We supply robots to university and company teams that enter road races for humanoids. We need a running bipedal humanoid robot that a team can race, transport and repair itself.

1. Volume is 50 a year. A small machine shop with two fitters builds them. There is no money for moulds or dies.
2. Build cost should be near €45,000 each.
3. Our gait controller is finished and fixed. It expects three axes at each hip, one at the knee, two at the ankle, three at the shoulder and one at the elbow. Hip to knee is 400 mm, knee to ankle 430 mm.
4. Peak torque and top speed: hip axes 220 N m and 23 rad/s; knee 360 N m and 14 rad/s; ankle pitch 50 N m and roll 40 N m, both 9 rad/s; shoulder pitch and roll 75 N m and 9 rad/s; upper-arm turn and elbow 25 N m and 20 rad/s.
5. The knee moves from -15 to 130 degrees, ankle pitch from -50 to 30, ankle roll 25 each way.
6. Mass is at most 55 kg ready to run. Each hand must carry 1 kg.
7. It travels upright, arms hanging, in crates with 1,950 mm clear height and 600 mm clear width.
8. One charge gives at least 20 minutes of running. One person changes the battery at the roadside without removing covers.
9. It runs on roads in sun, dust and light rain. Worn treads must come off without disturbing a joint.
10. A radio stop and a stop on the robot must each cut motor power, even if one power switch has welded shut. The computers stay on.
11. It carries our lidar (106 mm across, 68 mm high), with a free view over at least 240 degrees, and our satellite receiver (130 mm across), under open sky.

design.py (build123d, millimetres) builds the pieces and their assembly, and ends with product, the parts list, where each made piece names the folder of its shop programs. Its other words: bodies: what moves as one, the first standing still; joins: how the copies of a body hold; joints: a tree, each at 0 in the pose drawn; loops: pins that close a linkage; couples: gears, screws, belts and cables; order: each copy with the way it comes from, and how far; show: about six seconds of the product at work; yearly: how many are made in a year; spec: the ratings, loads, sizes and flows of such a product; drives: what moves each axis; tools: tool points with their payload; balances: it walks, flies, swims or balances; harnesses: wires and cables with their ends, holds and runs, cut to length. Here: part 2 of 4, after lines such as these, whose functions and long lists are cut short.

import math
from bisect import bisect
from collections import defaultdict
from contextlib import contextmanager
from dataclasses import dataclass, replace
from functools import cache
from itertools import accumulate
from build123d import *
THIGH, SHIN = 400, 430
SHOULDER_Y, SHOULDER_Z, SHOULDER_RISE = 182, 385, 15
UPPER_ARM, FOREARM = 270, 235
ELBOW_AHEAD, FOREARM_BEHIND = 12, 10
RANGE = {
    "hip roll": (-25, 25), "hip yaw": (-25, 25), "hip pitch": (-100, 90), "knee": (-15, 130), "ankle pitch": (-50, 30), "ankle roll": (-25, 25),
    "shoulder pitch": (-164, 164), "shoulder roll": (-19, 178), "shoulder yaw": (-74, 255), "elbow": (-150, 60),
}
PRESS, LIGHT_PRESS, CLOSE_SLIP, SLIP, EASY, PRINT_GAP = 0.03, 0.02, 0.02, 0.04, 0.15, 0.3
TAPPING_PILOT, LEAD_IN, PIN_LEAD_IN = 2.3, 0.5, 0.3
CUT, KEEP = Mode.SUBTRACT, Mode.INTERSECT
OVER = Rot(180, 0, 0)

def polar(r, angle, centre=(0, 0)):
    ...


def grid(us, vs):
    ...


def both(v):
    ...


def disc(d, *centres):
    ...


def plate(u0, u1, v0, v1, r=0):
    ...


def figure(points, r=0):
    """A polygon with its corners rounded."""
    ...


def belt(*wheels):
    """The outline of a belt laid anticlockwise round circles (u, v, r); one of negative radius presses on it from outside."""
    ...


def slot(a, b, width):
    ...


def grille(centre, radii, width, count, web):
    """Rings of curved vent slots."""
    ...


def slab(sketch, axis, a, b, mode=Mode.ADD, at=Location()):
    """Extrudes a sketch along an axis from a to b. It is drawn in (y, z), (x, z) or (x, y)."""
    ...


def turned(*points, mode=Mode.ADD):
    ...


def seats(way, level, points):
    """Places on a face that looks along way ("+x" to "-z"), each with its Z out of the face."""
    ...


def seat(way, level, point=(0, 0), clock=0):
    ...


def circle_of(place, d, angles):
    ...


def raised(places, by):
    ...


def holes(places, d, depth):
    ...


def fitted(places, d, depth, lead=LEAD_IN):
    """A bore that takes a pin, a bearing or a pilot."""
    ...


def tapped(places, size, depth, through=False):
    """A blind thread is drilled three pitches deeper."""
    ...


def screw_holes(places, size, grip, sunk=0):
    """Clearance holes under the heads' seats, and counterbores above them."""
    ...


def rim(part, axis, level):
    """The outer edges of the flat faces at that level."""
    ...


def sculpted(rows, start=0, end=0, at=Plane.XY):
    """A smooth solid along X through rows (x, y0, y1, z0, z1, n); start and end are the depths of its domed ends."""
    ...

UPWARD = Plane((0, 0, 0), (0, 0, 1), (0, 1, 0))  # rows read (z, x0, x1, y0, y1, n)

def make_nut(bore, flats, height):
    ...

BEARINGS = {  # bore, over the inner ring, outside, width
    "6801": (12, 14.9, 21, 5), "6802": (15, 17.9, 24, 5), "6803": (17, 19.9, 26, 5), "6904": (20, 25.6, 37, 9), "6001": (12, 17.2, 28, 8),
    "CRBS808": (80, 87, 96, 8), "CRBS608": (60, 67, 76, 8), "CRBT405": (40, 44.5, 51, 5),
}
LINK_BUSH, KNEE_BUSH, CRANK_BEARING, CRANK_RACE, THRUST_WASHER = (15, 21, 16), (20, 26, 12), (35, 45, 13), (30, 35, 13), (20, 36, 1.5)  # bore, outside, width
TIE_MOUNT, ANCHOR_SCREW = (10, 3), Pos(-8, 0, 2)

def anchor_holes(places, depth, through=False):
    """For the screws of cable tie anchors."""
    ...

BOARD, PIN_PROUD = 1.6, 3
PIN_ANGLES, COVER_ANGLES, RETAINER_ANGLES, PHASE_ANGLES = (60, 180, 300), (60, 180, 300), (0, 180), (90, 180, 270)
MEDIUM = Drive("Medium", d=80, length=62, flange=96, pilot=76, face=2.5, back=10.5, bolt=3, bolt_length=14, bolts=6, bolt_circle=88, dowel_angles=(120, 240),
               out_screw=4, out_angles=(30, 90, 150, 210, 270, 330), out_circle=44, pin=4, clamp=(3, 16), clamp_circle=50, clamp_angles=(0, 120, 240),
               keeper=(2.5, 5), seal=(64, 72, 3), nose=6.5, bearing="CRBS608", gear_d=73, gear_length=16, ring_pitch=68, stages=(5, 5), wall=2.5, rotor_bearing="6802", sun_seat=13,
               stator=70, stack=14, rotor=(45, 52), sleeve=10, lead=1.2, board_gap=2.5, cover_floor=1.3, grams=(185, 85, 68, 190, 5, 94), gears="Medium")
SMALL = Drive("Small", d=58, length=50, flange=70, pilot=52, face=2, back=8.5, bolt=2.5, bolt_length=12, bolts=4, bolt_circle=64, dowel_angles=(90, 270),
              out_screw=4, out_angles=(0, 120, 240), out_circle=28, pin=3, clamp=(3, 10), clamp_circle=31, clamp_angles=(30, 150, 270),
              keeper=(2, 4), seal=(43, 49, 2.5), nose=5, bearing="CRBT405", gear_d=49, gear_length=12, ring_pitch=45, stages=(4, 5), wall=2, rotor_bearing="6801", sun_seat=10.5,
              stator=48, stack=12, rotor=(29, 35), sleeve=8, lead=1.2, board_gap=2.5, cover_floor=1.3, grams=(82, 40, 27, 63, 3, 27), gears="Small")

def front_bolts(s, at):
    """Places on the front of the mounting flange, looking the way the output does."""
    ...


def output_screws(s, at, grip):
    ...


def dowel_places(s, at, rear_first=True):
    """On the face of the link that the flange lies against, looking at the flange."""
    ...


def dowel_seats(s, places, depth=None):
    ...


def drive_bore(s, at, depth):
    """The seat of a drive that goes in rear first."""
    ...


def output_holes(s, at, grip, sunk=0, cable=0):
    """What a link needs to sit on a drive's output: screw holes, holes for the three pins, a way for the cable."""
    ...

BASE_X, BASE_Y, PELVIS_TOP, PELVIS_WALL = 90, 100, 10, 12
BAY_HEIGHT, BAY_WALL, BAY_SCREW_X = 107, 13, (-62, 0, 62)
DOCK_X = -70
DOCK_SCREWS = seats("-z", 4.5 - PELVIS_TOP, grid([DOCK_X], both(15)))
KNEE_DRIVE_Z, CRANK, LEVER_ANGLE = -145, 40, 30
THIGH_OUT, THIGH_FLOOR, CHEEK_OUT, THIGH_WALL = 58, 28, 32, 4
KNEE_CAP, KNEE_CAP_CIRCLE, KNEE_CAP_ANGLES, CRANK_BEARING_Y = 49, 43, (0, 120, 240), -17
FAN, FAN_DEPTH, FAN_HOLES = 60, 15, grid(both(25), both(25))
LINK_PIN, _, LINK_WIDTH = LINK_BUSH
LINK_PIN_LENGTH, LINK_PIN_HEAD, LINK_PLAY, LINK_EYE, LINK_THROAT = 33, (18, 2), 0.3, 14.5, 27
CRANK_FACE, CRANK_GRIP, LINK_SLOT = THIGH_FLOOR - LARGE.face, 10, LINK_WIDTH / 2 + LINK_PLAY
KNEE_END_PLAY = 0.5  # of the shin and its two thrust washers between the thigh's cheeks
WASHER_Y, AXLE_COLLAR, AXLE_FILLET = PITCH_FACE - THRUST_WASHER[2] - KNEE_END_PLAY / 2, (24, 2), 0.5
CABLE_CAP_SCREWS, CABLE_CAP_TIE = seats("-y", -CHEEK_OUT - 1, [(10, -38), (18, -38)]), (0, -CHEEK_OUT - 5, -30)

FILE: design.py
@cache
def make_knee_cable_cap():
    """Covers the inner bush, and turns with the shin: the cable is tied under it and only twists in the axle. Its origin is the shin's."""
    near, roof, (_, _, tie_z) = -CHEEK_OUT - KNEE_END_PLAY - PRINT_GAP, -CHEEK_OUT - 8, CABLE_CAP_TIE
    with BuildPart() as p:
        slab(disc(KNEE_CAP), "y", near - 2.4, near)
        slab(disc(37) + plate(-7, 7, -44, 0), "y", roof - 2, near)
        slab(plate(5, 22.5, -43, -33, 2), "y", near - 3.4, -SHIN_HALF)
        slab(disc(32) + plate(-4.5, 4.5, -45, 0), "y", roof, near, CUT)
        for x in both(3.5):
            slab(plate(x - 1, x + 1, tie_z - 2, tie_z + 2), "y", roof - 2, roof, CUT)
        screw_holes(CABLE_CAP_SCREWS, 3, CHEEK_OUT, 10)
    return p.part


# ======== Shin: the origin is on the knee axis ========
SHIN_HALF, FORK_IN, FORK_OUT, FORK_DEPTH = 19, 20, 30, 52
ANKLE_DRIVE_Z, ANKLE_CRANK, ANKLE_CRANK_RISE, ANKLE_CRANK_T = (-80, -151), 56, 10, 10
ANKLE_DRIVES = (seat("+y", SHIN_HALF + SMALL.back, (0, ANKLE_DRIVE_Z[0]), 180), seat("-y", -SHIN_HALF - SMALL.back, (0, ANKLE_DRIVE_Z[1]), 180))
LEVER = polar(CRANK, 90 - LEVER_ANGLE)
GUARD_ANGLES = (135, 225)
SHIN_TIE = seat("+x", 36, (0, sum(ANKLE_DRIVE_Z) / 2), 45)
ANKLE_SEAT, ANKLE_SEAT_BORE = 2, 25  # the shoulder behind each ankle bearing


def guard_place(drive):
    return drive * Pos(0, 0, -SMALL.back - 2 * SHIN_HALF) * Rot(0, 180, 0)


@cache
def make_shin():
    upper, lower = ANKLE_DRIVE_Z
    with BuildPart() as p:
        slab(belt((*LEVER, LINK_EYE), (0, 0, 23), (0, upper, 36), (0, lower, 36), (-107, -225, -80), (0, 58 - SHIN, 21), (0, -SHIN, 17.5), (3, 58 - SHIN, 22), (0, lower, 36), (0, upper, 36)), "y", *both(FORK_OUT))
        for s in both(1):
            slab(figure([(SHIN_HALF * s, 90), (SHIN_HALF * s, 88 - SHIN), ((2 * FORK_OUT - SHIN_HALF) * s, 24 - SHIN), (90 * s, 24 - SHIN), (90 * s, 90)], 20), "x", -60, 60, CUT)
        slab(plate(*both(FORK_IN), FORK_DEPTH - SHIN, -SHIN - 40, 10), "x", -60, 60, CUT)
        slab(plate(*both(LINK_SLOT), -27, 70, 5.5), "x", -60, 60, CUT)
        slab(plate(-15.5, 15.5, -192, 72 - SHIN, 8), "x", -60, 22, CUT)  # hollow from behind
        slab(plate(-15.5, 15.5, -192, -275, 8), "x", 22, 26.5, CUT)
        slab(plate(-9.5, 9.5, -38, -184, 8), "x", -60, 12, CUT)
        holes([seat("+y", SHIN_HALF), seat("-y", -SHIN_HALF)], THRUST_WASHER[1] + 0.3, SHIN_HALF - WASHER_Y)
        holes([seat("+y", WASHER_Y)], AXLE_COLLAR[0] + 0.5, AXLE_COLLAR[1])
        fitted([seat("+y", WASHER_Y - AXLE_COLLAR[1])], KNEE_BUSH[0] - PRESS, 2 * SHIN_HALF)
        holes([seat("-y", -SHIN_HALF, LEVER)], LINK_PIN_HEAD[0] + 0.5, LINK_PIN_HEAD[1])
        fitted([seat("-y", LINK_PIN_HEAD[1] - SHIN_HALF, LEVER)], LINK_PIN - PRESS, 2 * SHIN_HALF)
        tapped(raised(CABLE_CAP_SCREWS, SHIN_HALF - CHEEK_OUT - 1), 3, 7)
        anchor_holes([SHIN_TIE], 7)
        for at in ANKLE_DRIVES:
            drive_bore(SMALL, at, 2 * SHIN_HALF)
            tapped(circle_of(guard_place(at), SMALL.bolt_circle + 1, GUARD_ANGLES), 2.5, 6)
        for face in (seat("+y", FORK_OUT, (0, -SHIN)), seat("-y", -FORK_OUT, (0, -SHIN))):
            fitted([face], BEARINGS["6001"][2] - LIGHT_PRESS, FORK_OUT - FORK_IN - ANKLE_SEAT)
            holes([face], ANKLE_SEAT_BORE, FORK_OUT - FORK_IN)
    return p.part


def make_ankle_guard():
    """A cage over the plugs of an ankle drive."""
    with BuildPart() as p:
        turned((59, 0), (69, 0), (69, 3), (63.5, 3), (58, 24), (50, 32), (0, 32), (0, 30), (48.5, 30), (54, 23.5), (59, 4))
        slab(disc(9, *[polar(SMALL.bolt_circle / 2 + 0.5, a) for a in GUARD_ANGLES]) - disc(60), "z", 0, 3)
        slab(grille((0, 0), (9, 17), 4.5, 3, 4), "z", 29, 32, CUT)
        for a in (-75, 0, 75, 180):
            slab(plate(-11, 11, 3, 23, 4), "x", 20, 40, CUT, Rot(0, 0, a))
        screw_holes(circle_of(Pos(0, 0, 3), SMALL.bolt_circle + 1, GUARD_ANGLES), 2.5, 3, 25)
    return p.part


def make_ankle_crank():
    with BuildPart() as p:
        slab(belt((0, 0, 20.5), (ANKLE_CRANK, 0, 8)), "z", 0, ANKLE_CRANK_T)

        output_holes(SMALL, Location(), 3.5, ANKLE_CRANK_T - 3.5)
        tapped([Pos(ANKLE_CRANK, 0, ANKLE_CRANK_T)], 6, ANKLE_CRANK_T, through=True)
    return p.part


BALL, BALL_WIDTH, ROD_END, ROD_D, ROD_THREAD, ROD_IN = 18, 20, 36, 12, 8, 12
ROD_Y = SHIN_HALF + SMALL.back + ANKLE_CRANK_T + BALL_WIDTH / 2
HEEL_BALL = polar(ANKLE_CRANK, 180 - ANKLE_CRANK_RISE)
ROD_LENGTHS = [SHIN + z - 2 * (ROD_END - ROD_IN) for z in ANKLE_DRIVE_Z]
ROD_BORE, ROD_TAPPED = 6, ROD_IN + 4


def make_rod_end():
    """Wide-angle rod end; its shank points to -Z, its eye lies along Y."""
    with BuildPart() as p:
        slab(belt((0, 0, 12.5), (0, -14, 4.5)), "y", -3.5, 3.5)
        turned((0, -ROD_END), (ROD_THREAD, -ROD_END, 0.8), (ROD_THREAD, -14, 0.8), (0, -14))
        Sphere(BALL / 2 + 0.03, rotation=(90, 0, 0), mode=CUT)
    return p.part


def make_rod_ball():
    with BuildPart() as p:
        Sphere(BALL / 2)
        Cylinder(4.75, BALL_WIDTH)
        Cylinder(3.02, BALL_WIDTH, mode=CUT)
    return p.part


def make_ankle_rod(length):
    with BuildPart() as p:
        turned((ROD_BORE, 0), (ROD_D, 0, 0.5), (ROD_D, length, 0.5), (ROD_BORE, length))
        tapped([OVER, Pos(0, 0, length)], ROD_THREAD, ROD_TAPPED)
    return p.part


# ======== Foot: the origin is where the ankle's axes cross ========
TOWER_IN, TOWER_R, FOOTBED, FOOT_PLATE, CROSS_GAP, HEEL_BAR = 30, 17, -46, 5, 2, 12
FOOT_OUTLINE = ((-64, 0, 23), (72, 0, 30))
TOWERS = (-66, 40)
SOLE_PLATE, SOLE_SCREWS = 2, [(-77, 0), (0, 0), (72, -18), (72, 18)]
SOLE_ROWS = [(-108, -38, 38, -69, -8, 3), (-70, -45, 45, -73, 0, 4), (-20, -42, 42, -72, -6, 4.5), (20, -43, 43, -71, -14, 4.5), (70, -51, 51, -74, -22, 4.5),
             (110, -50, 50, -69, -22, 4), (145, -39, 39, -56, -20, 3.5), (174, -20, 20, -39, -19, 2.5)]
UPPER_ROWS = [(-101, -31, 31, -46, -2, 2.6), (-68, -39, 39, -58, -3, 3), (-20, -38, 38, -62, -10, 3), (20, -39, 39, -68, -8, 2.8), (60, -45, 45, -80, -5, 2.4),
              (110, -46, 46, -76, -11, 2.3), (145, -35, 35, -58, -15, 2.3), (170, -17, 17, -38, -18, 2.2)]
WELT = [(-115, -15), (-70, -22), (0, -32), (70, -40), (120, -39), (155, -32), (180, -23)]  # the sole's upper edge


def make_ankle_cross():
    with BuildPart() as p:
        with BuildSketch(Plane.XY.offset(-9)) as arms:
            Rectangle(2 * (TOWER_IN - CROSS_GAP), 18)
            Rectangle(18, 2 * (FORK_IN - CROSS_GAP))
            fillet([v for v in arms.vertices() if abs(v.X) < 10 and abs(v.Y) < 10], 5.5)
        extrude(amount=18)
        fitted([seat("+y", FORK_IN - CROSS_GAP), seat("-y", CROSS_GAP - FORK_IN)], 10, FORK_IN)
        fitted([seat("+x", TOWER_IN - CROSS_GAP), seat("-x", CROSS_GAP - TOWER_IN)], 10, 14)
    return p.part


def make_ankle_pin():
    """z = 0 is the shoulder that stops on the cross."""
    head = CROSS_GAP + ANKLE_SEAT + BEARINGS["6001"][3]
    with BuildPart() as p:
        turned((0, -12), (10 + PRESS, -12, 0.8), (10 + PRESS, 0), (12.01, 0, 0.3), (12.01, head), (15.4, head), (15.4, head + 2, 0.5), (0, head + 2))
        tapped([Pos(0, 0, head + 2)], 5, 7)  # for the puller
    return p.part


def make_foot_frame():
    top = FOOTBED + FOOT_PLATE
    with BuildPart() as p:
        slab(belt(*FOOT_OUTLINE), "z", FOOTBED, top)  # inside the shoe
        slab(disc(2 * TOWER_R) + plate(*both(TOWER_R), top, 0), "x", TOWER_IN, TOWERS[1])
        slab(figure([(-TOWER_IN, top), (-TOWER_IN, 16), (-40, 16), (-40, 19), (TOWERS[0], 19), (TOWERS[0], top)]), "y", *both(TOWER_R))
        for face, depth in ((seat("+x", TOWERS[1]), TOWERS[1] - TOWER_IN), (seat("-x", TOWERS[0]), -TOWERS[0] - TOWER_IN)):
            fitted([face], BEARINGS["6001"][2] - LIGHT_PRESS, depth - ANKLE_SEAT)
            holes([face], ANKLE_SEAT_BORE, depth)
        fitted([seat("+y", TOWER_R, HEEL_BALL)], HEEL_BAR, 2 * TOWER_R)
        slab(plate(-61, -35, -36, -17, 5.5), "y", *both(TOWER_R), CUT)
        tapped(seats("-z", FOOTBED, SOLE_SCREWS), 3, FOOT_PLATE, through=True)
    return p.part


def make_heel_bar():
    half, land = ROD_Y - BALL_WIDTH / 2, HEEL_BAR + PRESS
    with BuildPart() as p:
        turned((0, -half), (HEEL_BAR - 0.4, -half, 0.5), (HEEL_BAR - 0.4, -TOWER_R - 2), (land, -TOWER_R), (land, TOWER_R),
               (HEEL_BAR + 3, TOWER_R), (HEEL_BAR + 3, TOWER_R + 2), (HEEL_BAR - 0.4, TOWER_R + 4), (HEEL_BAR - 0.4, half, 0.5), (0, half))
        tapped([seat("+z", half), seat("-z", -half)], 6, 12)
    return p.part


def below_welt():
    with BuildSketch() as s:
        with BuildLine():
            Spline(*WELT)
            Polyline(WELT[-1], (WELT[-1][0], -100), (WELT[0][0], -100), WELT[0])
        make_face()
    return s.sketch


def footbed():
    return belt(*[(x, y, r + PRINT_GAP) for x, y, r in FOOT_OUTLINE])


def make_sole():
    with BuildPart() as p:
        add(sculpted(SOLE_ROWS, 26, 8))
        slab(below_welt(), "y", -70, 70, KEEP)
        slab(footbed(), "z", FOOTBED - SOLE_PLATE, 0, CUT)
        slab(disc(8, *SOLE_SCREWS), "z", -100, FOOTBED, CUT)  # for the screws of its plate
    return p.part


def make_sole_plate():
    """Bonded into the sole; the two come off together when the tread is worn."""
    with BuildPart() as p:
        slab(belt(*FOOT_OUTLINE), "z", 0, SOLE_PLATE)
        screw_holes(seats("+z", SOLE_PLATE, SOLE_SCREWS), 3, SOLE_PLATE)
    return p.part


def make_shoe_upper():
    with BuildPart() as p:
        add(sculpted(UPPER_ROWS, 22, 8))
        slab(below_welt(), "y", -70, 70, CUT)
        slab(belt(*FOOT_OUTLINE), "z", FOOTBED + FOOT_PLATE, -18)  # bonded to the foot frame
        slab(plate(TOWERS[0] - 1, TOWERS[1] + 3, *both(TOWER_R + 1), 1), "z", FOOTBED, 10, CUT)
        slab(belt((0, -3, 24), (26, 30, 20), (-20, 30, 20)), "y", -70, 70, CUT)
        slab(disc(60), "y", -27, 27, CUT)  # room for the shin's fork at full roll
    return p.part


# ======== Battery bay ========
SHELF_T = 8
SHELF = BAY_HEIGHT + SHELF_T
BAY_SIDE = seat("+y", BASE_Y - BAY_WALL, (0, BAY_HEIGHT / 2))
BAY_BACK_T, LATCH_X = 2, 68
BAY_BACK_SCREWS = grid(both(BASE_Y - BAY_WALL / 2), (BAY_HEIGHT / 2 - 38, BAY_HEIGHT / 2 + 38))
ROLL_CABLE_HOLE = (46, 62)
BATTERY_REAR, BATTERY_HALF, BATTERY_TOP, BATTERY_WALL, BATTERY_PLUG_Z = -56, 86.5, 106, 2.5, 88
HANDLE_Z, HANDLE_T, HANDLE_GAP = 56, 6, 18
HANDLE_SCREWS = seats("+x", BASE_X + HANDLE_T, grid(both(69), [HANDLE_Z]))
HANDLE_NUTS = [h * OVER for h in raised(HANDLE_SCREWS, -HANDLE_T - 4.2)]
DOCK_FACE, DOCK_HALF = DOCK_X + 4, 33
PLUG_SCREWS = seats("+x", DOCK_FACE + 3, grid(both(16), [BATTERY_PLUG_Z]))  # XT90E-M
GUIDE_PIN, GUIDES = (5, 32), grid(both(27), [BATTERY_PLUG_Z])  # they find the battery before the plug does, and carry its rear
GAUGE = (-62, -14, 81, 97)
BAY_TIE_X, BAY_EDGE, BAY_EDGE_SCREWS = -81, 6, grid(both(30), [BAY_WALL / 2])


def make_bay_side():
    """Lies flat, its outer face up; it serves on both sides."""
    rear, half = BAY_BACK_T - BASE_X, BAY_HEIGHT / 2
    with BuildPart() as p:
        slab(plate(rear, BASE_X - BAY_EDGE, -half, half), "z", 0, BAY_WALL)
        for x0, x1 in ((-74, -6), (6, 58)):
            slab(plate(x0, x1, 14 - half, half - 14, 11), "z", 0, BAY_WALL - 3, CUT)
        for way, level in (("+y", half), ("-y", -half)):
            tapped(seats(way, level, grid(BAY_SCREW_X, [BAY_WALL / 2])), 4, 9.7)
        tapped(seats("-x", rear, grid(both(38), [BAY_WALL / 2])) + seats("+x", BASE_X - BAY_EDGE, BAY_EDGE_SCREWS), 3, 7)
        tapped([Pos(LATCH_X, 0, BAY_WALL)], 8, BAY_WALL, through=True)
        tapped([seat("-z", 0, (BAY_TIE_X, 0))], 3, 7)
    return p.part


def make_bay_edge():
    """The strip on a bay side's front edge; its chamfer leads the battery in. It lies as the bay side does."""
    with BuildPart() as p:
        slab(plate(BASE_X - BAY_EDGE, BASE_X, *both(BAY_HEIGHT / 2 - PRINT_GAP)), "z", 0, BAY_WALL)
        inner, outer = p.edges().filter_by(Axis.Y).group_by(Axis.X)[-1].sort_by(Axis.Z)
        fillet(outer, 3)
        chamfer(inner, 1.5)
        screw_holes(seats("+x", BASE_X - 2, BAY_EDGE_SCREWS), 3, BAY_EDGE, 2)
    return p.part


def make_bay_back():
    """Lies flat: X is the robot's Y, Y its Z."""
    with BuildPart() as p:
        slab(plate(*both(BASE_Y - 1), 0.5, BAY_HEIGHT - 0.5, 2), "z", 0, BAY_BACK_T)
        screw_holes(seats("+z", BAY_BACK_T, BAY_BACK_SCREWS), 3, BAY_BACK_T)
        holes([Pos(*ROLL_CABLE_HOLE, BAY_BACK_T)], 14, BAY_BACK_T)
        for y in range(-70, 21, 10):  # vents
            slab(slot((y, 30), (y, 78), 4), "z", 0, BAY_BACK_T, CUT)
    return p.part


def make_grommet():
    with BuildPart() as p:
        turned((9, -2), (18, -2), (18, 0), (14, 0), (14, BAY_BACK_T), (18, BAY_BACK_T), (18, BAY_BACK_T + 2), (9, BAY_BACK_T + 2))
    return p.part


def make_tie_anchor():
    """The tie passes under its bridge; the screw stands behind it, under the bundle."""
    with BuildPart() as p:
        slab(plate(-12, 4, -4, 4, 1), "z", 0, ANCHOR_SCREW.position.Z)
        slab(plate(-3, 3, -2, 2), "z", 0.8, TIE_MOUNT[1])
        slab(plate(-1.5, 1.5, -4, 4), "z", 0.8, TIE_MOUNT[1] - 1, CUT)
        screw_holes([ANCHOR_SCREW], 3, ANCHOR_SCREW.position.Z)
    return p.part


def make_tie_mount():
    side, height = TIE_MOUNT
    with BuildPart() as p:
        slab(plate(*both(side / 2), *both(side / 2), 1), "z", 0, 0.8)
        slab(plate(-3, 3, -2, 2), "z", 0.8, height)
        slab(plate(-1.5, 1.5, -2, 2), "z", 0.8, height - 1, CUT)
    return p.part


def make_battery_case():
    wall = BATTERY_WALL
    with BuildPart() as p:
        slab(plate(BATTERY_REAR, BASE_X, *both(BATTERY_HALF), 3), "z", 0, BATTERY_TOP)
        slab(plate(BATTERY_REAR + wall, BASE_X - 8, *both(BATTERY_HALF - 5), 2), "z", wall, BATTERY_TOP, CUT)
        slab(plate(BATTERY_REAR + 1.2, BASE_X - 4, *both(BATTERY_HALF - 2), 2), "z", BATTERY_TOP - 2, BATTERY_TOP, CUT)
        slab(plate(*GAUGE, 2), "x", BASE_X - 2, BASE_X, CUT)
        slab(plate(GAUGE[0] + 4, GAUGE[1] - 4, GAUGE[2] + 4, GAUGE[3] - 4, 2), "x", BASE_X - 8, BASE_X, CUT)
        slab(plate(*both(DOCK_HALF + 0.5), BATTERY_PLUG_Z - 10.5, BATTERY_TOP), "x", BATTERY_REAR, BATTERY_REAR + wall, CUT)
        screw_holes(raised(HANDLE_SCREWS, -HANDLE_T), 4, 8)
        with BuildSketch(*HANDLE_NUTS):
            RegularPolygon(3.5 + PRINT_GAP / 2, 6, major_radius=False)
        extrude(amount=4, mode=CUT)
        holes([seat(way, y, (LATCH_X, BAY_HEIGHT / 2)) for way, y in (("+y", BATTERY_HALF), ("-y", -BATTERY_HALF))], 6.2, 3.8)
    return p.part


def make_battery_lid():
    with BuildPart() as p:
        slab(plate(BATTERY_REAR + 1.5, BASE_X - 4.3, *both(BATTERY_HALF - 2.3), 2), "z", 0, 2)
    return p.part


def make_cell_block():
    """Forty-eight 21700 cells between two holders, with the protection board and its socket on top"""
    cells = [(-41.5 + 18.6 * row, 21.5 * (k - 3.25 + row % 2 / 2)) for row in range(7) for k in range(7)][:48]
    with BuildPart() as p:
        slab(disc(21, *cells), "z", BATTERY_WALL + 4, 72)
        for z0, z1 in ((BATTERY_WALL, BATTERY_WALL + 4), (72, 78)):
            slab(plate(-53, 81.5, -81, 81, 4), "z", z0, z1)
        slab(plate(-40, 78, -60, 60, 3), "z", 78, 92)
        slab(plate(*both(DOCK_HALF), BATTERY_PLUG_Z - 10, BATTERY_PLUG_Z + 7), "x", BATTERY_REAR, -36)
        fitted(seats("-x", BATTERY_REAR, GUIDES), GUIDE_PIN[0] + 0.1, 16, 1.5)
        slab(plate(-10.6, 10.6, BATTERY_PLUG_Z - 5.1, BATTERY_PLUG_Z + 5.1), "x", BATTERY_REAR, BATTERY_REAR + 10, CUT)  # XT90
    return p.part


def make_dock_post():
    faces = 2 * DOCK_X - DOCK_FACE, DOCK_FACE
    with BuildPart() as p:
        slab(plate(*both(DOCK_HALF), 0, BATTERY_PLUG_Z + 8), "x", *faces)
        slab(plate(-11.5, 11.5, BATTERY_PLUG_Z - 11, BATTERY_TOP + 10, 5.5), "x", *faces, CUT)
        slab(plate(*both(DOCK_HALF - 10), 16, BATTERY_PLUG_Z - 21, 5.5), "x", *faces, CUT)
        tapped(raised(PLUG_SCREWS, -3), 3, 8, through=True)
        fitted(seats("+x", DOCK_FACE, GUIDES), GUIDE_PIN[0] - LIGHT_PRESS, 8, PIN_LEAD_IN)
        tapped(raised(DOCK_SCREWS, 4.5 - PELVIS_TOP), 4, 9.7)
    return p.part


def make_battery_plug():
    with BuildPart() as p:
        slab(plate(-21, 21, BATTERY_PLUG_Z - 8, BATTERY_PLUG_Z + 8, 4), "x", DOCK_FACE, DOCK_FACE + 3)
        slab(plate(-10.5, 10.5, BATTERY_PLUG_Z - 5, BATTERY_PLUG_Z + 5), "x", DOCK_FACE - 9, BATTERY_REAR + 10)
        screw_holes(PLUG_SCREWS, 3, 3)
    return p.part


def make_battery_handle():
    with BuildPart() as p:
        half = [(0, 74), (HANDLE_T, 74), (HANDLE_T, 64), (HANDLE_GAP + HANDLE_T, 53)], [(HANDLE_GAP, 49), (0, 60)]
        slab(figure(half[0] + [(x, -y) for x, y in half[0][::-1] + half[1][::-1]] + half[1]), "z", -10, 10)
        fillet(p.edges().filter_by(Axis.Z).filter_by_position(Axis.X, HANDLE_GAP, HANDLE_GAP + HANDLE_T), 6)
        screw_holes([Pos(-BASE_X, 0, -HANDLE_Z) * h for h in HANDLE_SCREWS], 4, HANDLE_T)
    return p.part


def make_gauge_window():
    with BuildPart() as p:
        slab(plate(GAUGE[0] + PRINT_GAP, GAUGE[1] - PRINT_GAP, GAUGE[2] + PRINT_GAP, GAUGE[3] - PRINT_GAP, 2), "z", 0, 2)
    return p.part


def make_battery_lock():
    """A set screw whose dog stands in the battery's side; three turns back free the battery."""
    with BuildPart() as p:
        turned((0, -4), (5.5, -4, 0.4), (5.5, 0), (8, 0, 0.6), (8, 12, 0.6), (0, 12))
        with BuildSketch(Plane.XY.offset(12)):
            RegularPolygon(2, 6, major_radius=False)
        extrude(amount=-5, mode=CUT)
    return p.part


# ======== Torso frame
FRAME_Y, FRAME_T, FRAME_X, DECK, DECK_T = 78, 8, 78, 420, 8
FRAME_OUT, FRAME_IN, DECK_TOP = FRAME_Y + FRAME_T / 2, FRAME_Y - FRAME_T / 2, DECK + DECK_T
SHELF_SCREWS = seats("+z", SHELF - 4.5, grid(BAY_SCREW_X, both(BASE_Y - BAY_WALL / 2)))
FRAME_FOOT_X, FRAME_TOP_X, PANEL_SCREWS, SHELL_SCREW_Z = (-60, -20, 20, 60), (-56, 50), grid(both(71), (160, 288)) + [(0, 126)], 126
FRAME_FOOT_SCREWS = seats("-z", BAY_HEIGHT + 4.5, grid(FRAME_FOOT_X, both(FRAME_Y)))
DECK_SCREWS = seats("+z", DECK_TOP - 4.5, grid(FRAME_TOP_X, both(FRAME_Y)))
BULKHEAD_X, BULKHEAD_Z, BULKHEAD_SCREW_Z = (-22, -14), (120, 302), (126, 215, 296)
IMU_AT, RECEIVER_AT = (62, 0), (62, -49)
IMU_SCREWS = [(x, y + dy) for x, y in (IMU_AT, RECEIVER_AT) for dy in both(19)]
SHOULDER = Pos(0, SHOULDER_Y, SHOULDER_Z) * Rot(SHOULDER_RISE, 0, 0)
YOKE_BASE = 66
SHOULDER_DRIVE = SHOULDER * seat("+y", -YOKE_BASE, clock=90)
MOUNT_Z = SHOULDER_Z - (SHOULDER_Y - FRAME_OUT) * math.tan(math.radians(SHOULDER_RISE))
MOUNT_SCREWS = [(45.5 * math.cos(math.radians(a)), MOUNT_Z + 47 * math.sin(math.radians(a))) for a in (35, 145, 215, 325)]
NECK_D, NECK_FLANGE, NECK_TOP, QUARTERS = 84, 108, 486, (45, 135, 225, 315)
NECK_SCREWS = circle_of(Pos(0, 0, DECK_TOP + 5), 97, QUARTERS)
EYES, SHELL_TOP_SCREWS = grid([-32], both(62)), grid((-58, 40), both(58))
CAMERA_FOOT = grid([62], both(16))
POWER_BOARD, POWER_STANDOFF = (130, 130), 8
POWER_AT = Plane((BULKHEAD_X[0] - POWER_STANDOFF, 0, 210), (0, -1, 0), (-1, 0, 0)).location
POWER_SOCKETS = {"J1": (8, -50), "J2": (-44, -50), "J3": (44, -50), "J4": (-20, -50), "J5": (-42, 45), "J6": (42, 45), "J7": (-54, -14), "J8": (-54, 5), "J9": (22, 54),
                 "J10": (54, -22), "J11": (0, 56), "J12": (-44, -58.5), "J13": (44, -58.5), "J14": (-20, -58.5), "J15": (4, 45)}
POWER_HOLES = grid(both(60), both(60)) + [(0, 0)]
COMPUTER, COMPUTER_Z, COMPUTER_HOLES = (104, 78, 42), (168, 254), grid(both(30), both(58))

COMPUTER_PORTS = {"supply": (seat("-y", -COMPUTER[0] / 2, (0, 24)), 20, 8), "link": (Pos(20, -40, COMPUTER[2]), 11.9, 7), "lidar": (Pos(22, 40, COMPUTER[2]), 11.9, 7),
                  "camera": (Pos(0, 40, COMPUTER[2]), 9, 3.4), "serial": (Pos(-20, 40, COMPUTER[2]), 7, 4.6)}


def make_shelf():
    with BuildPart() as p:
        slab(plate(*both(BASE_X), *both(BASE_Y), 4), "z", BAY_HEIGHT, SHELF)
        for window in ((-80, -28, -66, 66), (-8, 38, -66, 66)):
            slab(plate(*window, 11), "z", BAY_HEIGHT, SHELF, CUT)
        screw_holes(SHELF_SCREWS + FRAME_FOOT_SCREWS, 4, SHELF_T, 4.5)
        tapped(seats("+z", SHELF, IMU_SCREWS), 3, SHELF_T, through=True)
    return p.part


def make_side_frame():
    half = FRAME_T / 2
    with BuildPart() as p:
        slab(figure([(-FRAME_X, SHELF), (FRAME_X, SHELF), (FRAME_X, 330), (60, DECK), (-66, DECK), (-FRAME_X, 330)]), "y", -half, half)
        for corners in ([(-66, 134), (52, 134), (-66, 200)], [(66, 140), (66, 208), (-54, 208)], [(-54, 222), (66, 222), (66, 284)], [(-66, 228), (52, 288), (-66, 288)]):
            slab(figure(corners, 7.5), "y", -half, half, CUT)
        slab(slot((0, MOUNT_Z - 3.5), (0, MOUNT_Z + 1.5), 81), "y", -half, half, CUT)
        screw_holes(seats("+y", half, MOUNT_SCREWS + grid([sum(BULKHEAD_X) / 2], BULKHEAD_SCREW_Z)), 4, FRAME_T)
        tapped(seats("-z", SHELF, grid(FRAME_FOOT_X, [0])) + seats("+z", DECK, grid(FRAME_TOP_X, [0])), 4, 9.7)
        tapped(seats("+y", half, PANEL_SCREWS), 3, FRAME_T, through=True)
        tapped([seat("+x", FRAME_X, (0, SHELL_SCREW_Z)), seat("-x", -FRAME_X, (0, SHELL_SCREW_Z))], 3, 7)
    return p.part


def computer_place(z):
    return seat("+x", BULKHEAD_X[1], (0, z))


def make_bulkhead():
    with BuildPart() as p:
        slab(plate(*both(FRAME_IN), *BULKHEAD_Z), "x", *BULKHEAD_X)
        for z in COMPUTER_Z:
            slab(plate(-48, 48, z - 34, z + 34, 11), "x", *BULKHEAD_X, CUT)
            for s in both(1):
                slab(plate(63 * s, 90 * s, z - 18, z + 18, 10.5), "x", *BULKHEAD_X, CUT)
            tapped([computer_place(z) * Pos(*h) for h in COMPUTER_HOLES], 3, 8, through=True)
        tapped([POWER_AT * Pos(*h, -POWER_STANDOFF) for h in POWER_HOLES], 3, 8, through=True)
        for way, y in (("+y", FRAME_IN), ("-y", -FRAME_IN)):
            tapped(seats(way, y, grid([sum(BULKHEAD_X) / 2], BULKHEAD_SCREW_Z)), 4, 9.7)
    return p.part


def make_deck():
    with BuildPart() as p:
        slab(plate(-68, 68, *both(FRAME_OUT + 1), 6), "z", DECK, DECK_TOP)
        holes([Pos(0, 0, DECK_TOP)], 78, DECK_T)
        screw_holes(DECK_SCREWS, 4, DECK_T, 4.5)
        tapped(raised(NECK_SCREWS, -5), 4, DECK_T, through=True)
        tapped(seats("+z", DECK_TOP, EYES), 6, DECK_T, through=True)
        tapped(seats("+z", DECK_TOP, SHELL_TOP_SCREWS + CAMERA_FOOT), 3, DECK_T, through=True)
    return p.part


def make_shoulder_mount():
    """A wedge ring between frame and drive, in the drive's own frame."""
    torso = SHOULDER_DRIVE.inverse()
    with BuildPart() as p:
        slab(disc(101), "z", -70, -MEDIUM.back)
        slab(plate(-90, 90, 280, 440), "y", 0, FRAME_OUT, CUT, torso)
        drive_bore(MEDIUM, Location(), 60)
        tapped([torso * h for h in seats("-y", FRAME_OUT, MOUNT_SCREWS)], 4, 9.2)
    return p.part


def make_power_board():
    """Lacquered, but for its sockets."""
    with BuildPart() as p:
        slab(plate(*both(POWER_BOARD[0] / 2), *both(POWER_BOARD[1] / 2), 3), "z", 0, BOARD)
        holes(seats("+z", BOARD, POWER_HOLES), 3.2, BOARD)
    return p.part


def make_standoff():
    with BuildPart() as p:
        add(make_nut(3, 5.5, POWER_STANDOFF))
        slab(disc(3), "z", -6, 1.5)
    return p.part


def make_computer():
    width, height, depth = COMPUTER
    with BuildPart() as p:
        slab(plate(*both(height / 2), *both(width / 2 + 11), 3), "z", 0, 2)
        slab(plate(*both(height / 2), *both(width / 2), 3), "z", 2, depth)
        with Locations((0, 0, depth)), GridLocations(1, 6, 1, 9):
            Box(height, 3.5, 20, mode=CUT)
        for place, wide, high in COMPUTER_PORTS.values():
            slab(plate(*both(wide / 2), *both(high / 2)), "z", -high, 0, CUT, place)
        screw_holes(seats("+z", 2, COMPUTER_HOLES), 3, 2)
    return p.part


def make_flanged_box(x, y, z, socket):
    """The inertial unit and the stop receiver."""
    with BuildPart() as p:
        slab(plate(*both(x / 2), *both(y / 2 + 8), 2), "z", 0, 2)
        slab(plate(*both(x / 2), *both(y / 2), 2), "z", 2, z)
        slab(plate(*both(socket / 2), -2.4, 2.4), "z", z - 4.5, z, CUT)
        screw_holes(seats("+z", 2, grid([0], both(y / 2 + 4))), 3, 2)
    return p.part


def make_stop_button():
    with BuildPart() as p:
        turned((0, -30), (15.8, -30), (15.8, -10), (16, -10), (16, 0), (24, 0), (24, 5), (14, 5), (14, 11), (29, 11), (29, 20, 3), (0, 20))
    return p.part


def make_lifting_eye():
    with BuildPart() as p:
        turned((0, -10), (6, -10, 0.5), (6, 0), (17, 0), (17, 4), (10, 8), (0, 8))
        with Locations((0, 0, 18)):
            Torus(11, 3, rotation=(90, 0, 0))
    return p.part


# ======== Torso shells and chest pod ========
SHELL_WALL, SHELL_TOP, PANEL_GRIP = 2.4, DECK_TOP + 3, 14
TORSO_ROWS = [(SHELF + 0.5, -90, 90, 100, 7), (300, -96, 102, 109, 22), (360, -96, 102, 103, 22), (SHELL_TOP, -84, 80, 89, 16)]  # z, rear, front, half width, corner
POD_ROWS = [(128, 60, 172, -92, 92, 3.4), (190, 50, 188, -101, 101, 3.8), (300, 50, 194, -104, 104, 3.8), (400, 58, 184, -96, 96, 3.4), (492, 72, 168, -82, 82, 3)]
POD_WALL, POD_ENDS = 1.7, (30, 50)
HOOD_SEAM = 420  # the pod is printed in two lengths and bonded here
POD_SCREWS = [seat("-x", x, (y, z)) for x, z in ((89, 185), (96, 335)) for y in both(52)]
VISOR_X, VISOR = 160, (-54, 54, 426, 460)
CAMERA_X, CAMERA_Z, CAMERA_SCREWS = 128, 445, both(22.5)
STOP_AT, BACK_FAN = seat("-x", -96, (-52, 335)), seat("-x", SHELL_WALL - 96, (0, 330))


@cache
def torso_body(wall=0.0):
    with BuildPart() as p:
        for k, (z, rear, front, half, corner) in enumerate(TORSO_ROWS):
            with BuildSketch(Plane.XY.offset(DECK_TOP if wall > 0 and k == len(TORSO_ROWS) - 1 else z)):
                add(plate(rear + wall, front - wall, *both(half - wall), corner - wall))
        loft(ruled=True)
    return p.part


def shell_screws(side):
    return seats("+x" if side > 0 else "-x", side * (FRAME_X + 6), grid(both(FRAME_Y), [SHELL_SCREW_Z]))


def panel_outline(gap=0.0):
    (bottom, *_), (top, *_) = TORSO_ROWS[:2]
    return figure([(-82 - gap, bottom), (82 + gap, bottom), (78 + gap, top + gap), (-78 - gap, top + gap)])


def make_side_panel():
    """It serves on both sides."""
    (z0, _, _, y0, _), (z1, _, _, y1, _) = TORSO_ROWS[:2]
    with BuildPart() as p:
        slab(figure([(y0 - SHELL_WALL, z0), (y0, z0), (y1, z1), (y1 - SHELL_WALL, z1)]), "x", *both(BASE_X))
        slab(panel_outline(), "y", 0, y1, KEEP)
        slab(disc(11, *PANEL_SCREWS), "y", FRAME_OUT, y1)
        slab(figure([(y0, z0), (y1 + 5, z0), (y1 + 5, z1), (y1, z1)]), "x", *both(BASE_X), CUT)
        screw_holes(seats("+y", FRAME_OUT + PANEL_GRIP, PANEL_SCREWS), 3, PANEL_GRIP, 20)
    return p.part


def torso_half(side):
    """The features that the front (1) and the back (-1) shell share."""
    add(torso_body())
    add(torso_body(SHELL_WALL), mode=CUT)
    for h in shell_screws(side):
        add(slab(disc(12), "z", -6, 40, Mode.PRIVATE, h) & torso_body(1.0))
    slab(plate(0.2 * side, 150 * side, -150, 150), "z", 0, 500, KEEP)
    for s in both(1):
        slab(panel_outline(0.5), "y", s * (BASE_Y - 6), s * 150, CUT)
    screw_holes(shell_screws(side), 3, 6, 30)
    screw_holes(seats("+z", SHELL_TOP, SHELL_TOP_SCREWS), 3, 3)
    holes([Pos(0, 0, SHELL_TOP)], NECK_FLANGE + 1, 3)
    holes([SHOULDER_DRIVE, Rot(0, 0, 180) * SHOULDER_DRIVE], 102.5, 45)


def make_front_shell():
    with BuildPart() as p:
        torso_half(1)
        for s in both(1):
            for k in range(5):
                z, (root, tip) = 385 - 33 * k, (62, 88) if k % 2 else (86, 60)
                slab(figure([(root * s, z + 22), (root * s, z - 22), (tip * s, z)], 3), "x", 78, 120, CUT)
        for z in range(220, 391, 14):  # air from the pod
            slab(slot((-34, z), (34, z), 6), "x", 60, 120, CUT)
        slab(plate(0, 69, -29, 29), "z", DECK_TOP - 1, SHELL_TOP, CUT)
        for h in POD_SCREWS:
            add(slab(disc(10), "z", -20, 0, Mode.PRIVATE, h) & torso_body(1.0))
        screw_holes(POD_SCREWS, 3, 20)
    return p.part


def make_back_shell():
    with BuildPart() as p:
        torso_half(-1)
        holes(seats("+z", SHELL_TOP, EYES), 18, 3)
        holes([STOP_AT], 16.3, 5)
        slab(grille((0, 0), (10, 18, 26), 5, 4, 3), "z", -1, 5, CUT, BACK_FAN)
        screw_holes([BACK_FAN * Pos(*h, SHELL_WALL) for h in FAN_HOLES], 3, SHELL_WALL)
        for y in range(-48, 49, 12):
            slab(slot((y, 165), (y, 235), 4), "x", -100, -80, CUT)
        # a rain hood over these vents, open below
        hood = [(-93.5, 262), (-108, 240), (-108, 148)]
        slab(figure(hood + [(-105.6, 148), (-105.6, 239.3), (-93.5, 257.6)]), "y", *both(58))
        for y in both(56.8):
            slab(figure(hood + [(-90, 148)]), "y", y - 1.2, y + 1.2)
    return p.part


def pod_body(wall=0.0):
    rows = [(z, x0 + wall, x1 - wall, y0 + wall, y1 - wall, n) for z, x0, x1, y0, y1, n in POD_ROWS]
    rows[0], rows[-1] = (rows[0][0] + wall, *rows[0][1:]), (rows[-1][0] - wall, *rows[-1][1:])
    return sculpted(rows, POD_ENDS[0] - wall, POD_ENDS[1] - wall, UPWARD)


def pod_room():
    y0, y1, z0, z1 = VISOR
    with BuildPart() as p:
        add(pod_body(POD_WALL))
        slab(plate(y0 - 30, y1 + 30, HOOD_SEAM, z1 + 30), "x", VISOR_X - 3, 220, CUT)
        slab(figure([(-32, 440), (32, 440), (20, 190), (-20, 190)], 12), "x", 172, 220, CUT)
        for h in POD_SCREWS:
            slab(disc(11), "z", -130, 0, CUT, h)
    return p.part


@cache
def pod_shell():
    y0, y1, z0, z1 = VISOR
    with BuildPart() as p:
        add(pod_body())
        add(pod_room(), mode=CUT)
        slab(figure([(0, SHELF), *[(front + 0.1, z) for z, _, front, *_ in TORSO_ROWS], (0, SHELL_TOP)]), "y", -120, 120, CUT)
        slab(plate(0, 90, SHELF, SHELL_TOP + 0.2), "y", -120, 120, CUT)
        slab(plate(*VISOR, 10), "x", VISOR_X, 220, CUT)
        slab(plate(y0 + 4, y1 - 4, z0 + 4, z1 - 4, 6), "x", VISOR_X - 5, 220, CUT)
        slab(figure([(-28, 415), (28, 415), (17, 193), (-17, 193)], 9), "x", 175, 220, CUT)  # the air scoop
        for z in range(215, 396, 15):
            slab(slot((-11, z), (11, z), 4), "x", 170, 180, CUT)
        slab(plate(-48, 48, HOOD_SEAM - 5, 461, 3), "x", 40, 110, CUT)  # for the camera
        holes(POD_SCREWS, TAPPING_PILOT, 20)
    return p.part


def make_chest_pod():
    with BuildPart() as p:
        add(pod_shell())
        split(bisect_by=Plane.XY.offset(HOOD_SEAM), keep=Keep.BOTTOM)
    return p.part


def make_pod_hood():
    with BuildPart() as p:
        add(pod_shell())
        split(bisect_by=Plane.XY.offset(HOOD_SEAM), keep=Keep.TOP)
    return p.part


def make_visor():
    with BuildPart() as p:
        slab(plate(VISOR[0] + PRINT_GAP, VISOR[1] - PRINT_GAP, VISOR[2] + PRINT_GAP, VISOR[3] - PRINT_GAP, 10), "z", 0, 2)
    return p.part


def make_camera_bracket():
    with BuildPart() as p:
        slab(figure([(56, DECK_TOP), (68, DECK_TOP), (68, SHELL_TOP + 1), (CAMERA_X, SHELL_TOP + 1), (CAMERA_X, CAMERA_Z + 6), (CAMERA_X - 4, CAMERA_Z + 6),
                     (CAMERA_X - 4, SHELL_TOP + 5), (56, SHELL_TOP + 5)]), "y", -28, 28)
        slab(plate(76, CAMERA_X - 12, -18, 18, 8), "z", DECK_TOP, CAMERA_Z, CUT)
        screw_holes(seats("+z", SHELL_TOP + 5, CAMERA_FOOT), 3, 8)
        screw_holes(seats("-x", CAMERA_X - 4, grid(CAMERA_SCREWS, [CAMERA_Z])), 3, 4)
    return p.part


def make_camera():
    with BuildPart() as p:
        slab(slot((0, -32.5), (0, 32.5), 25), "z", 0, 25)
        holes(seats("+z", 25, grid([0], (-32, -18, 4, 32))), 9, 1)
        holes(seats("-z", 0, grid([0], CAMERA_SCREWS)), 3, 5)
        slab(plate(-4.5, 4.5, 35.3, 38.7, 1.5), "z", 0, 6.5, CUT)  # USB-C
    return p.part


# ======== Sensor mast ========
MAST_PLATE, MAST_REAR, LADDER_T, TRAY, ANTENNA, MAST_TOP = NECK_TOP + 8, -56, 5, 602, 624, 652
MAST_SCREWS = circle_of(Pos(0, 0, MAST_PLATE - 4.5), 68, QUARTERS)
LIDAR_SCREWS = circle_of(Pos(0, 0, MAST_PLATE + 3), 98, QUARTERS)
LADDER_SCREWS = grid(both(18), (MAST_PLATE - 4, TRAY + 11))
ANTENNA_SCREWS = circle_of(Pos(0, 0, TRAY + 8) * OVER, 108, QUARTERS)
STRUT_Z, STRUT_LENGTH, NECK_HOLE_Z = 560, 46, 452


def make_neck():
    height = NECK_TOP - DECK_TOP
    with BuildPart() as p:
        turned((78, 0, 0.5), (NECK_FLANGE, 0), (NECK_FLANGE, 5, 1), (NECK_D, 5), (NECK_D, height, 0.5), (54, height, 0.5), (54, height - 9), (78, height - 9))
        screw_holes(raised(NECK_SCREWS, -DECK_TOP), 4, 5)
        tapped(circle_of(Pos(0, 0, height), 68, QUARTERS), 4, 9, through=True)
        holes([seat("-x", -NECK_D / 2, (0, NECK_HOLE_Z - DECK_TOP))], 16, NECK_D)
    return p.part


def make_mast_plate():
    with BuildPart() as p:
        slab(belt((1, 0, 56), (MAST_REAR + 6, 30, 6), (MAST_REAR + 6, -30, 6)), "z", NECK_TOP, MAST_PLATE)
        holes([Pos(0, 0, MAST_PLATE)], 48, 8)
        screw_holes(MAST_SCREWS, 4, 8, 4.5)
        tapped(raised(LIDAR_SCREWS, -3), 3, 8, through=True)
        tapped(seats("-x", MAST_REAR, LADDER_SCREWS[::2]), 3, 8)
    return p.part


def make_lidar():
    with BuildPart() as p:
        turned((0, 0), (106, 0), (106, 3), (88, 3), (88, 12), (70, 12), (70, 42), (88, 42), (88, 68, 3), (0, 68))
        screw_holes(raised(LIDAR_SCREWS, -MAST_PLATE), 3, 3)
    return p.part


def make_mast_ladder():
    """Lies flat: X is the robot's Y, Y its Z."""
    with BuildPart() as p:
        slab(plate(-36, 36, NECK_TOP - 3, ANTENNA - 1, 4), "z", 0, LADDER_T)
        for z0, z1 in ((MAST_PLATE + 4, STRUT_Z - 7), (STRUT_Z + 7, TRAY + 3)):
            slab(plate(-24, 24, z0, z1, 4), "z", 0, LADDER_T, CUT)
        holes(seats("+z", LADDER_T, LADDER_SCREWS + [(0, STRUT_Z)]), 3.6, LADDER_T)
    return p.part


def make_cable_strut():
    with BuildPart() as p:
        turned((0, 0), (7.5, 0, 0.3), (7.5, STRUT_LENGTH, 1), (0, STRUT_LENGTH))
        tapped([OVER], 3, 8)
    return p.part


def make_antenna_tray():
    with BuildPart() as p:
        turned((0, TRAY - 16), (30, TRAY - 16), (48, TRAY), (128, TRAY, 2), (128, ANTENNA), (94, ANTENNA), (94, TRAY + 3), (0, TRAY + 3))
        slab(plate(-70, MAST_REAR, -50, 50), "z", TRAY, ANTENNA, CUT)
        screw_holes(ANTENNA_SCREWS, 4, ANTENNA - TRAY, 8)
        tapped(seats("-x", MAST_REAR, LADDER_SCREWS[1::2]), 3, 8)
    return p.part


def make_antenna():
    height = MAST_TOP - ANTENNA
    with BuildPart() as p:
        turned((0, 0), (126, 0), (130, 4), (130, height - 4), (122, height), (0, height))
        with Locations((0, 0, height / 2)), PolarLocations(65, 24, 7.5):
            Box(3, 5, height - 12, mode=CUT)
        holes(circle_of(OVER, 108, QUARTERS), 4, 8)
    return p.part


# ======== Shoulder: the origin is where its three axes cross; the yoke's Z points out along the pitch axis ========
YOKE = seat("+y", 0)
YOKE_T, EAR_X, EAR_T, YOKE_REAR = 8, 34, 10, -32
YOKE_PITCH, YOKE_ROLL = Pos(0, 0, -YOKE_BASE), seat("+x", EAR_X)
CAP_R, CAP_X, CAP_WALL, CAP_ROUND = 51, (-60, 57), 2.6, 19
CAP_FRONT_SCREWS = seats("+x", EAR_X + EAR_T + 3, grid(both(13), [-38]))
CAP_REAR_SCREWS = seats("-x", YOKE_REAR - 3, grid(both(10), [YOKE_T / 2 - YOKE_BASE + 0.5]))
ARM_YAW_Z, RING_REAR, RING_GRIP = -64, -31, 20.6
RING_DRIVE, RING_YAW = seat("+x", EAR_X), seat("+z", ARM_YAW_Z)
DRUM_SCREWS = seats("-x", RING_REAR - 3, grid(both(MEDIUM.bolt_circle / 2), [0]))


def make_shoulder_yoke():
    top, base = YOKE_T - YOKE_BASE, plate(YOKE_REAR, EAR_X + EAR_T, -30, 30, 13)
    with BuildPart() as p:
        slab(base, "z", -YOKE_BASE, top)
        slab(belt((0, 0, 30), (-22, top + 5.5, -5.5), (-22.5, top - 1, 1), (22.5, top - 1, 1), (22, top + 5.5, -5.5)), "x", EAR_X, EAR_X + EAR_T)
        slab(plate(0, 60, -40, 40) - base, "z", -YOKE_BASE, top + 6, CUT)
        output_holes(MEDIUM, YOKE_PITCH, YOKE_T, cable=YOKE_T)
        output_holes(MEDIUM, YOKE_ROLL, EAR_T, cable=EAR_T)
        holes([seat("+x", EAR_X + EAR_T, (0, top + 1))], 9, EAR_X + EAR_T)  # cable way
        tapped(raised(CAP_FRONT_SCREWS, -3), 3, EAR_T, through=True)
        tapped(raised(CAP_REAR_SCREWS, -3), 3, 6)
    return p.part


@cache
def cap_body(wall=0.0):
    with BuildPart() as p:
        slab(belt((0, 0, CAP_R - wall), (0, -110, 47 - wall)), "x", CAP_X[0] + wall, CAP_X[1] - wall)
        fillet(rim(p, Axis.X, CAP_X[0] + wall) + rim(p, Axis.X, CAP_X[1] - wall), CAP_ROUND - wall)
        turned((0, 0.5 - YOKE_BASE), (103 - 2.4 * wall, 0.5 - YOKE_BASE), (150 - 2.4 * wall, -20), (160, 60), (0, 60), mode=KEEP)
    return p.part


@cache
def make_shoulder_cap(side):
    """The front (1) or rear (-1) half of the cover on the yoke."""
    screws = CAP_FRONT_SCREWS if side > 0 else CAP_REAR_SCREWS
    arm_in = YOKE.inverse() * Rot(RANGE["shoulder roll"][0] - SHOULDER_RISE, 0, 0)
    with BuildPart() as p:
        add(cap_body())
        add(cap_body(CAP_WALL), mode=CUT)
        for h in screws:
            add(slab(disc(10), "z", -3, 30, Mode.PRIVATE, h) & cap_body(1.0))
        slab(plate(0.2 * side, 80 * side, -80, 80), "z", -80, 80, KEEP)
        slab(disc(2 * CAP_R + 2) + plate(-60, 60, -22, 60), "x", -80, EAR_X - 1, CUT)
        slab(plate(-31.5, 31.5, -31.5, 80, 30), "z", -100, 0, CUT, arm_in)
        screw_holes(screws, 3, 3, 30)
    return p.part


def make_shoulder_ring():
    front, foot, floor = EAR_X - MEDIUM.back, ARM_YAW_Z + 4, ARM_YAW_Z + RING_GRIP
    with BuildPart() as p:
        slab(belt((0, 0, MEDIUM.flange / 2), (-31.5, -50, -10.5), (0, foot - 1, 21), (31.5, -50, -10.5)) & plate(-60, 60, foot, 60), "x", RING_REAR, front)
        slab(disc(120) - disc(60), "z", foot, -46, CUT)
        slab(disc(40), "z", ARM_YAW_Z, foot)
        drive_bore(MEDIUM, RING_DRIVE, front - RING_REAR)
        slab(slot((-1, 0), (-60, 0), 42), "z", 0, 60, CUT)  # for the driver
        for half, x in ((21.5, 0), (9.5, 18.5)):
            slab(plate(-half, half, floor, -20, 5.5), "x", RING_REAR, x, CUT)
        slab(disc(11, (0, floor + 2.5)), "x", RING_REAR, 0, CUT)  # cable way
        output_holes(SMALL, RING_YAW, RING_GRIP, cable=RING_GRIP)
        tapped(raised(DRUM_SCREWS, -3), 3, 6.5)
    return p.part


def make_shoulder_drum():
    with BuildPart() as p:
        slab(disc(2 * CAP_R), "x", CAP_X[0], EAR_X - 2)
        fillet(rim(p, Axis.X, CAP_X[0]), CAP_ROUND)
        outside = p.part
        offset(amount=-CAP_WALL, openings=p.faces().sort_by(Axis.X)[-1])
        for s in both(1):
            add(slab(slot((s * 43, 0), (s * 45, 0), 10), "x", CAP_X[0], RING_REAR, Mode.PRIVATE) & (Pos(1, 0, 0) * outside))
        slab(plate(RING_REAR - 0.5, 60, -30.5, 30.5, 8), "z", -60, -30, CUT)
        screw_holes(DRUM_SCREWS, 3, 3, 30)
    return p.part


# ======== Arm: the upper arm's origin is the shoulder's, the elbow's pieces have theirs on its axis ========
CUFF, SPIGOT, ARM_D, ELBOW_R, ELBOW_FACE = 72, 12, 62, 39, 32
ARM_TOP, ARM_END = ARM_YAW_Z - SMALL.back, CUFF - UPPER_ARM
ELBOW = Pos(ELBOW_AHEAD, 0, -UPPER_ARM)
ELBOW_DRIVE, ELBOW_OUTPUT = seat("+y", ELBOW_FACE, clock=90), seat("+y", ELBOW_FACE, clock=100)
BRACKET_Y = (-14, ELBOW_FACE - SMALL.back)
ELBOW_COVER_SCREWS = [(-22, 52), (-4, 52)]
ELBOW_CRANK_T, ELBOW_CRANK_SCREWS = 6, [(26, -7), (26, 7), (-26, 7), (-26, -7)]
FOREARM_D, WRIST_D, FOREARM_WALL = 55, 46, 2
UPPER_CUFF_ROWS = [(8, -36, 22, -43, 36, 2.6), (36, -41, 20, -40, 35, 2.4), (CUFF - 0.2, -43, 19, -31, 31, 2)]
LOWER_CUFF_ROWS = [(-CUFF, -38, 18, -28, 28, 2), (-46, -39, 20, -33, 39, 2.3), (-24, -37, 22, -36, 45, 2.8), (-6, -34, 22, -36, 44, 2.8)]


def round_tube(d, z, angles, x=0):
    """Places round a tube that lies along Z."""
    return [Pos(x, 0, z) * Rot(0, 0, a) * seat("+x", d / 2) for a in angles]


TUBE_CLOCK, TUBE_HOLES = Rot(0, 0, 90), round_tube(ARM_D, ARM_END + SPIGOT / 2, (-90, 0, 90))
ARM_SCREWS = [TUBE_CLOCK * h for h in TUBE_HOLES]
FOREARM_SCREWS = round_tube(FOREARM_D, -CUFF - 8, (90, 270), -FOREARM_BEHIND)
WRIST_SCREWS = round_tube(WRIST_D, 8 - FOREARM, (90, 270), -FOREARM_BEHIND)


def make_upper_arm():
    bore = SMALL.d + EASY
    with BuildPart() as p:
        turned((bore, ARM_TOP, 0.4), (SMALL.flange, ARM_TOP), (SMALL.flange, ARM_TOP - 11), (65, ARM_TOP - 24), (ARM_D, ARM_END + 16), (ARM_D, ARM_END, 0.3),
               (bore, ARM_END, 0.4), (bore, ARM_END + SPIGOT), (56, ARM_END + SPIGOT), (56, ARM_TOP - 64), (bore, ARM_TOP - 62))
        tapped(raised(front_bolts(SMALL, RING_YAW), SMALL.face - SMALL.back), SMALL.bolt, 7)
        dowel_seats(SMALL, dowel_places(SMALL, TUBE_CLOCK.inverse() * RING_YAW))
        screw_holes(TUBE_HOLES, 3, 3)
    return p.part


def bracket_outline(gap=0.0):
    wheels = (0, 0, 35.5), (10.5, 45, -7.5), (10.5, CUFF - 7.5, -7.5), (11, CUFF + 1, 1), (-36, CUFF + 1, 1), (-35.5, CUFF - 7.5, -7.5), (-35.5, 25, -7.5)
    return belt(*[(x, z, r + gap) for x, z, r in wheels])


@cache
def make_elbow_bracket():
    with BuildPart() as p:
        slab(bracket_outline(), "y", *BRACKET_Y)
        slab(plate(-60, 60, 38, CUFF + SPIGOT), "y", -BRACKET_Y[0], 30, CUT)
        slab(disc(SMALL.d, (-ELBOW_AHEAD, 0)), "z", CUFF, CUFF + SPIGOT)
        slab(slot((-ELBOW_AHEAD, -21), (-ELBOW_AHEAD, -40), 13), "z", CUFF, CUFF + SPIGOT, CUT)  # cable way
        drive_bore(SMALL, ELBOW_DRIVE, 40)
        tapped([ELBOW.inverse() * h for h in raised(ARM_SCREWS, -2)], 3, 7)
        tapped(seats("+y", -BRACKET_Y[0], ELBOW_COVER_SCREWS) + seats("-y", BRACKET_Y[0], ELBOW_COVER_SCREWS), 3, 6)
    return p.part


def elbow_barrel(y0, y1, rounded_at):
    with BuildPart() as p:
        slab(disc(2 * ELBOW_R), "y", y0, y1, at=Rot(0, 200, 0))
        fillet(rim(p, Axis.Y, rounded_at), 13)
    return p.part


def elbow_scoop(way):
    """Flattens a cuff's front and back, so that the arm can fold and overstretch."""
    front, back = 1 - RANGE["elbow"][0] / 2, 179 - RANGE["elbow"][1] / 2
    return figure([(0, 0), polar(120, way * front), (120, -way), (-120, -way), polar(120, way * back)]) - disc(2 * ELBOW_R + 0.4)


@cache
def make_elbow_cover(side):
    """The outer (1) or inner (-1) half; the inner one covers the drive's plugs."""
    way = "+y" if side > 0 else "-y"
    with BuildPart() as p:
        add(sculpted(UPPER_CUFF_ROWS, at=UPWARD))
        slab(elbow_scoop(1), "y", -60, 60, CUT)
        add(elbow_barrel(-47, BRACKET_Y[1], -47))
        slab(disc(2 * ELBOW_R + 2), "y", BRACKET_Y[1], 60, CUT)
        slab(plate(-80, 80, -80, 80), "y", 5 + 0.2 * side, 70 * side, KEEP)
        slab(bracket_outline(PRINT_GAP), "y", *both(BRACKET_Y[0]), CUT)
        if side > 0:
            slab(bracket_outline(PRINT_GAP) & plate(-60, 60, -60, 38.3), "y", 0, BRACKET_Y[1] + PRINT_GAP, CUT)
        else:
            slab(disc(61), "y", -44, 0, CUT)
            slab(figure([(-13, 20), (-39, 20), (-35, 42), (-27, CUFF), (-13, CUFF)]), "x", -18, -8, CUT)
        screw_holes(seats(way, (3 - BRACKET_Y[0]) * side, ELBOW_COVER_SCREWS), 3, 3, 30)
    return p.part


def elbow_crank_outline(gap=0.0):
    ears, hub = [(x, y, 6 + gap) for x, y in ELBOW_CRANK_SCREWS], (0, 0, 20 + gap)
    return belt(hub, *ears[:2], hub, *ears[2:])


def make_elbow_crank():
    with BuildPart() as p:
        slab(elbow_crank_outline(), "z", 0, ELBOW_CRANK_T)
        screw_holes(output_screws(SMALL, Location(), ELBOW_CRANK_T), SMALL.out_screw, ELBOW_CRANK_T)
        fitted(circle_of(OVER, SMALL.out_circle, PIN_ANGLES), SMALL.pin + 0.03, ELBOW_CRANK_T, PIN_LEAD_IN)
        tapped(seats("+z", ELBOW_CRANK_T, ELBOW_CRANK_SCREWS), 3, ELBOW_CRANK_T, through=True)
    return p.part


CUFF_SCREWS = [ELBOW_OUTPUT * Pos(*h, ELBOW_CRANK_T + 3) for h in ELBOW_CRANK_SCREWS]


@cache
def make_forearm_cuff():
    with BuildPart() as p:
        add(sculpted(LOWER_CUFF_ROWS, at=UPWARD))
        slab(elbow_scoop(-1), "y", -60, 60, CUT)
        slab(disc(2 * ELBOW_R + 2), "y", -60, BRACKET_Y[1] + 1, CUT)
        add(elbow_barrel(BRACKET_Y[1] + 1, 47, 47))
        slab(disc(FOREARM_D - 2 * FOREARM_WALL - 0.2, (-FOREARM_BEHIND, 0)), "z", -CUFF - 16, -CUFF)
        slab(disc(SMALL.flange + 2), "y", 0, ELBOW_FACE + 1.5, CUT)
        slab(elbow_crank_outline(0.15), "z", 0, ELBOW_CRANK_T, CUT, ELBOW_OUTPUT)
        holes(output_screws(SMALL, ELBOW_OUTPUT, ELBOW_CRANK_T + 4.5), 8, 5)
        screw_holes(CUFF_SCREWS, 3, 3, 10)
        holes(FOREARM_SCREWS, TAPPING_PILOT, 12)
    return p.part


def make_forearm():
    """Its origin is the middle of its upper end."""
    end, wall = CUFF - FOREARM, 2 * FOREARM_WALL
    with BuildPart() as p:
        turned((FOREARM_D - wall, 0), (FOREARM_D, 0), (FOREARM_D, -18), (WRIST_D, end + 18), (WRIST_D, end),
               (WRIST_D - wall, end), (WRIST_D - wall, end + 18), (FOREARM_D - wall, -18))
        screw_holes([Pos(FOREARM_BEHIND, 0, CUFF) * h for h in FOREARM_SCREWS + WRIST_SCREWS], 3, 4)
    return p.part


# The hand hangs from the wrist with its palm inward and its thumb forward.
WRIST = Pos(-FOREARM_BEHIND, 0, -FOREARM)
PALM_ROWS = [(-90, -39, 39, -11, 15, 3), (-62, -40, 41, -14, 17, 2.8), (-32, -32, 35, -18, 20, 2.4), (-13, -25, 26, -22, 22, 2), (0, -24, 24, -24, 24, 2)]
FINGERS = [(28, 146, 6), (9.5, 152, 2), (-9.5, 147, -2), (-28, 136, -6)]  # x at the knuckle, reach, spread at the tip
THUMB_ROWS = [(-102, 44, 62, -36, -18, 2), (-77, 41, 62, -29, -8, 2), (-52, 28, 55, -21, 5, 2), (-25, 3, 27, -11, 10, 2)]
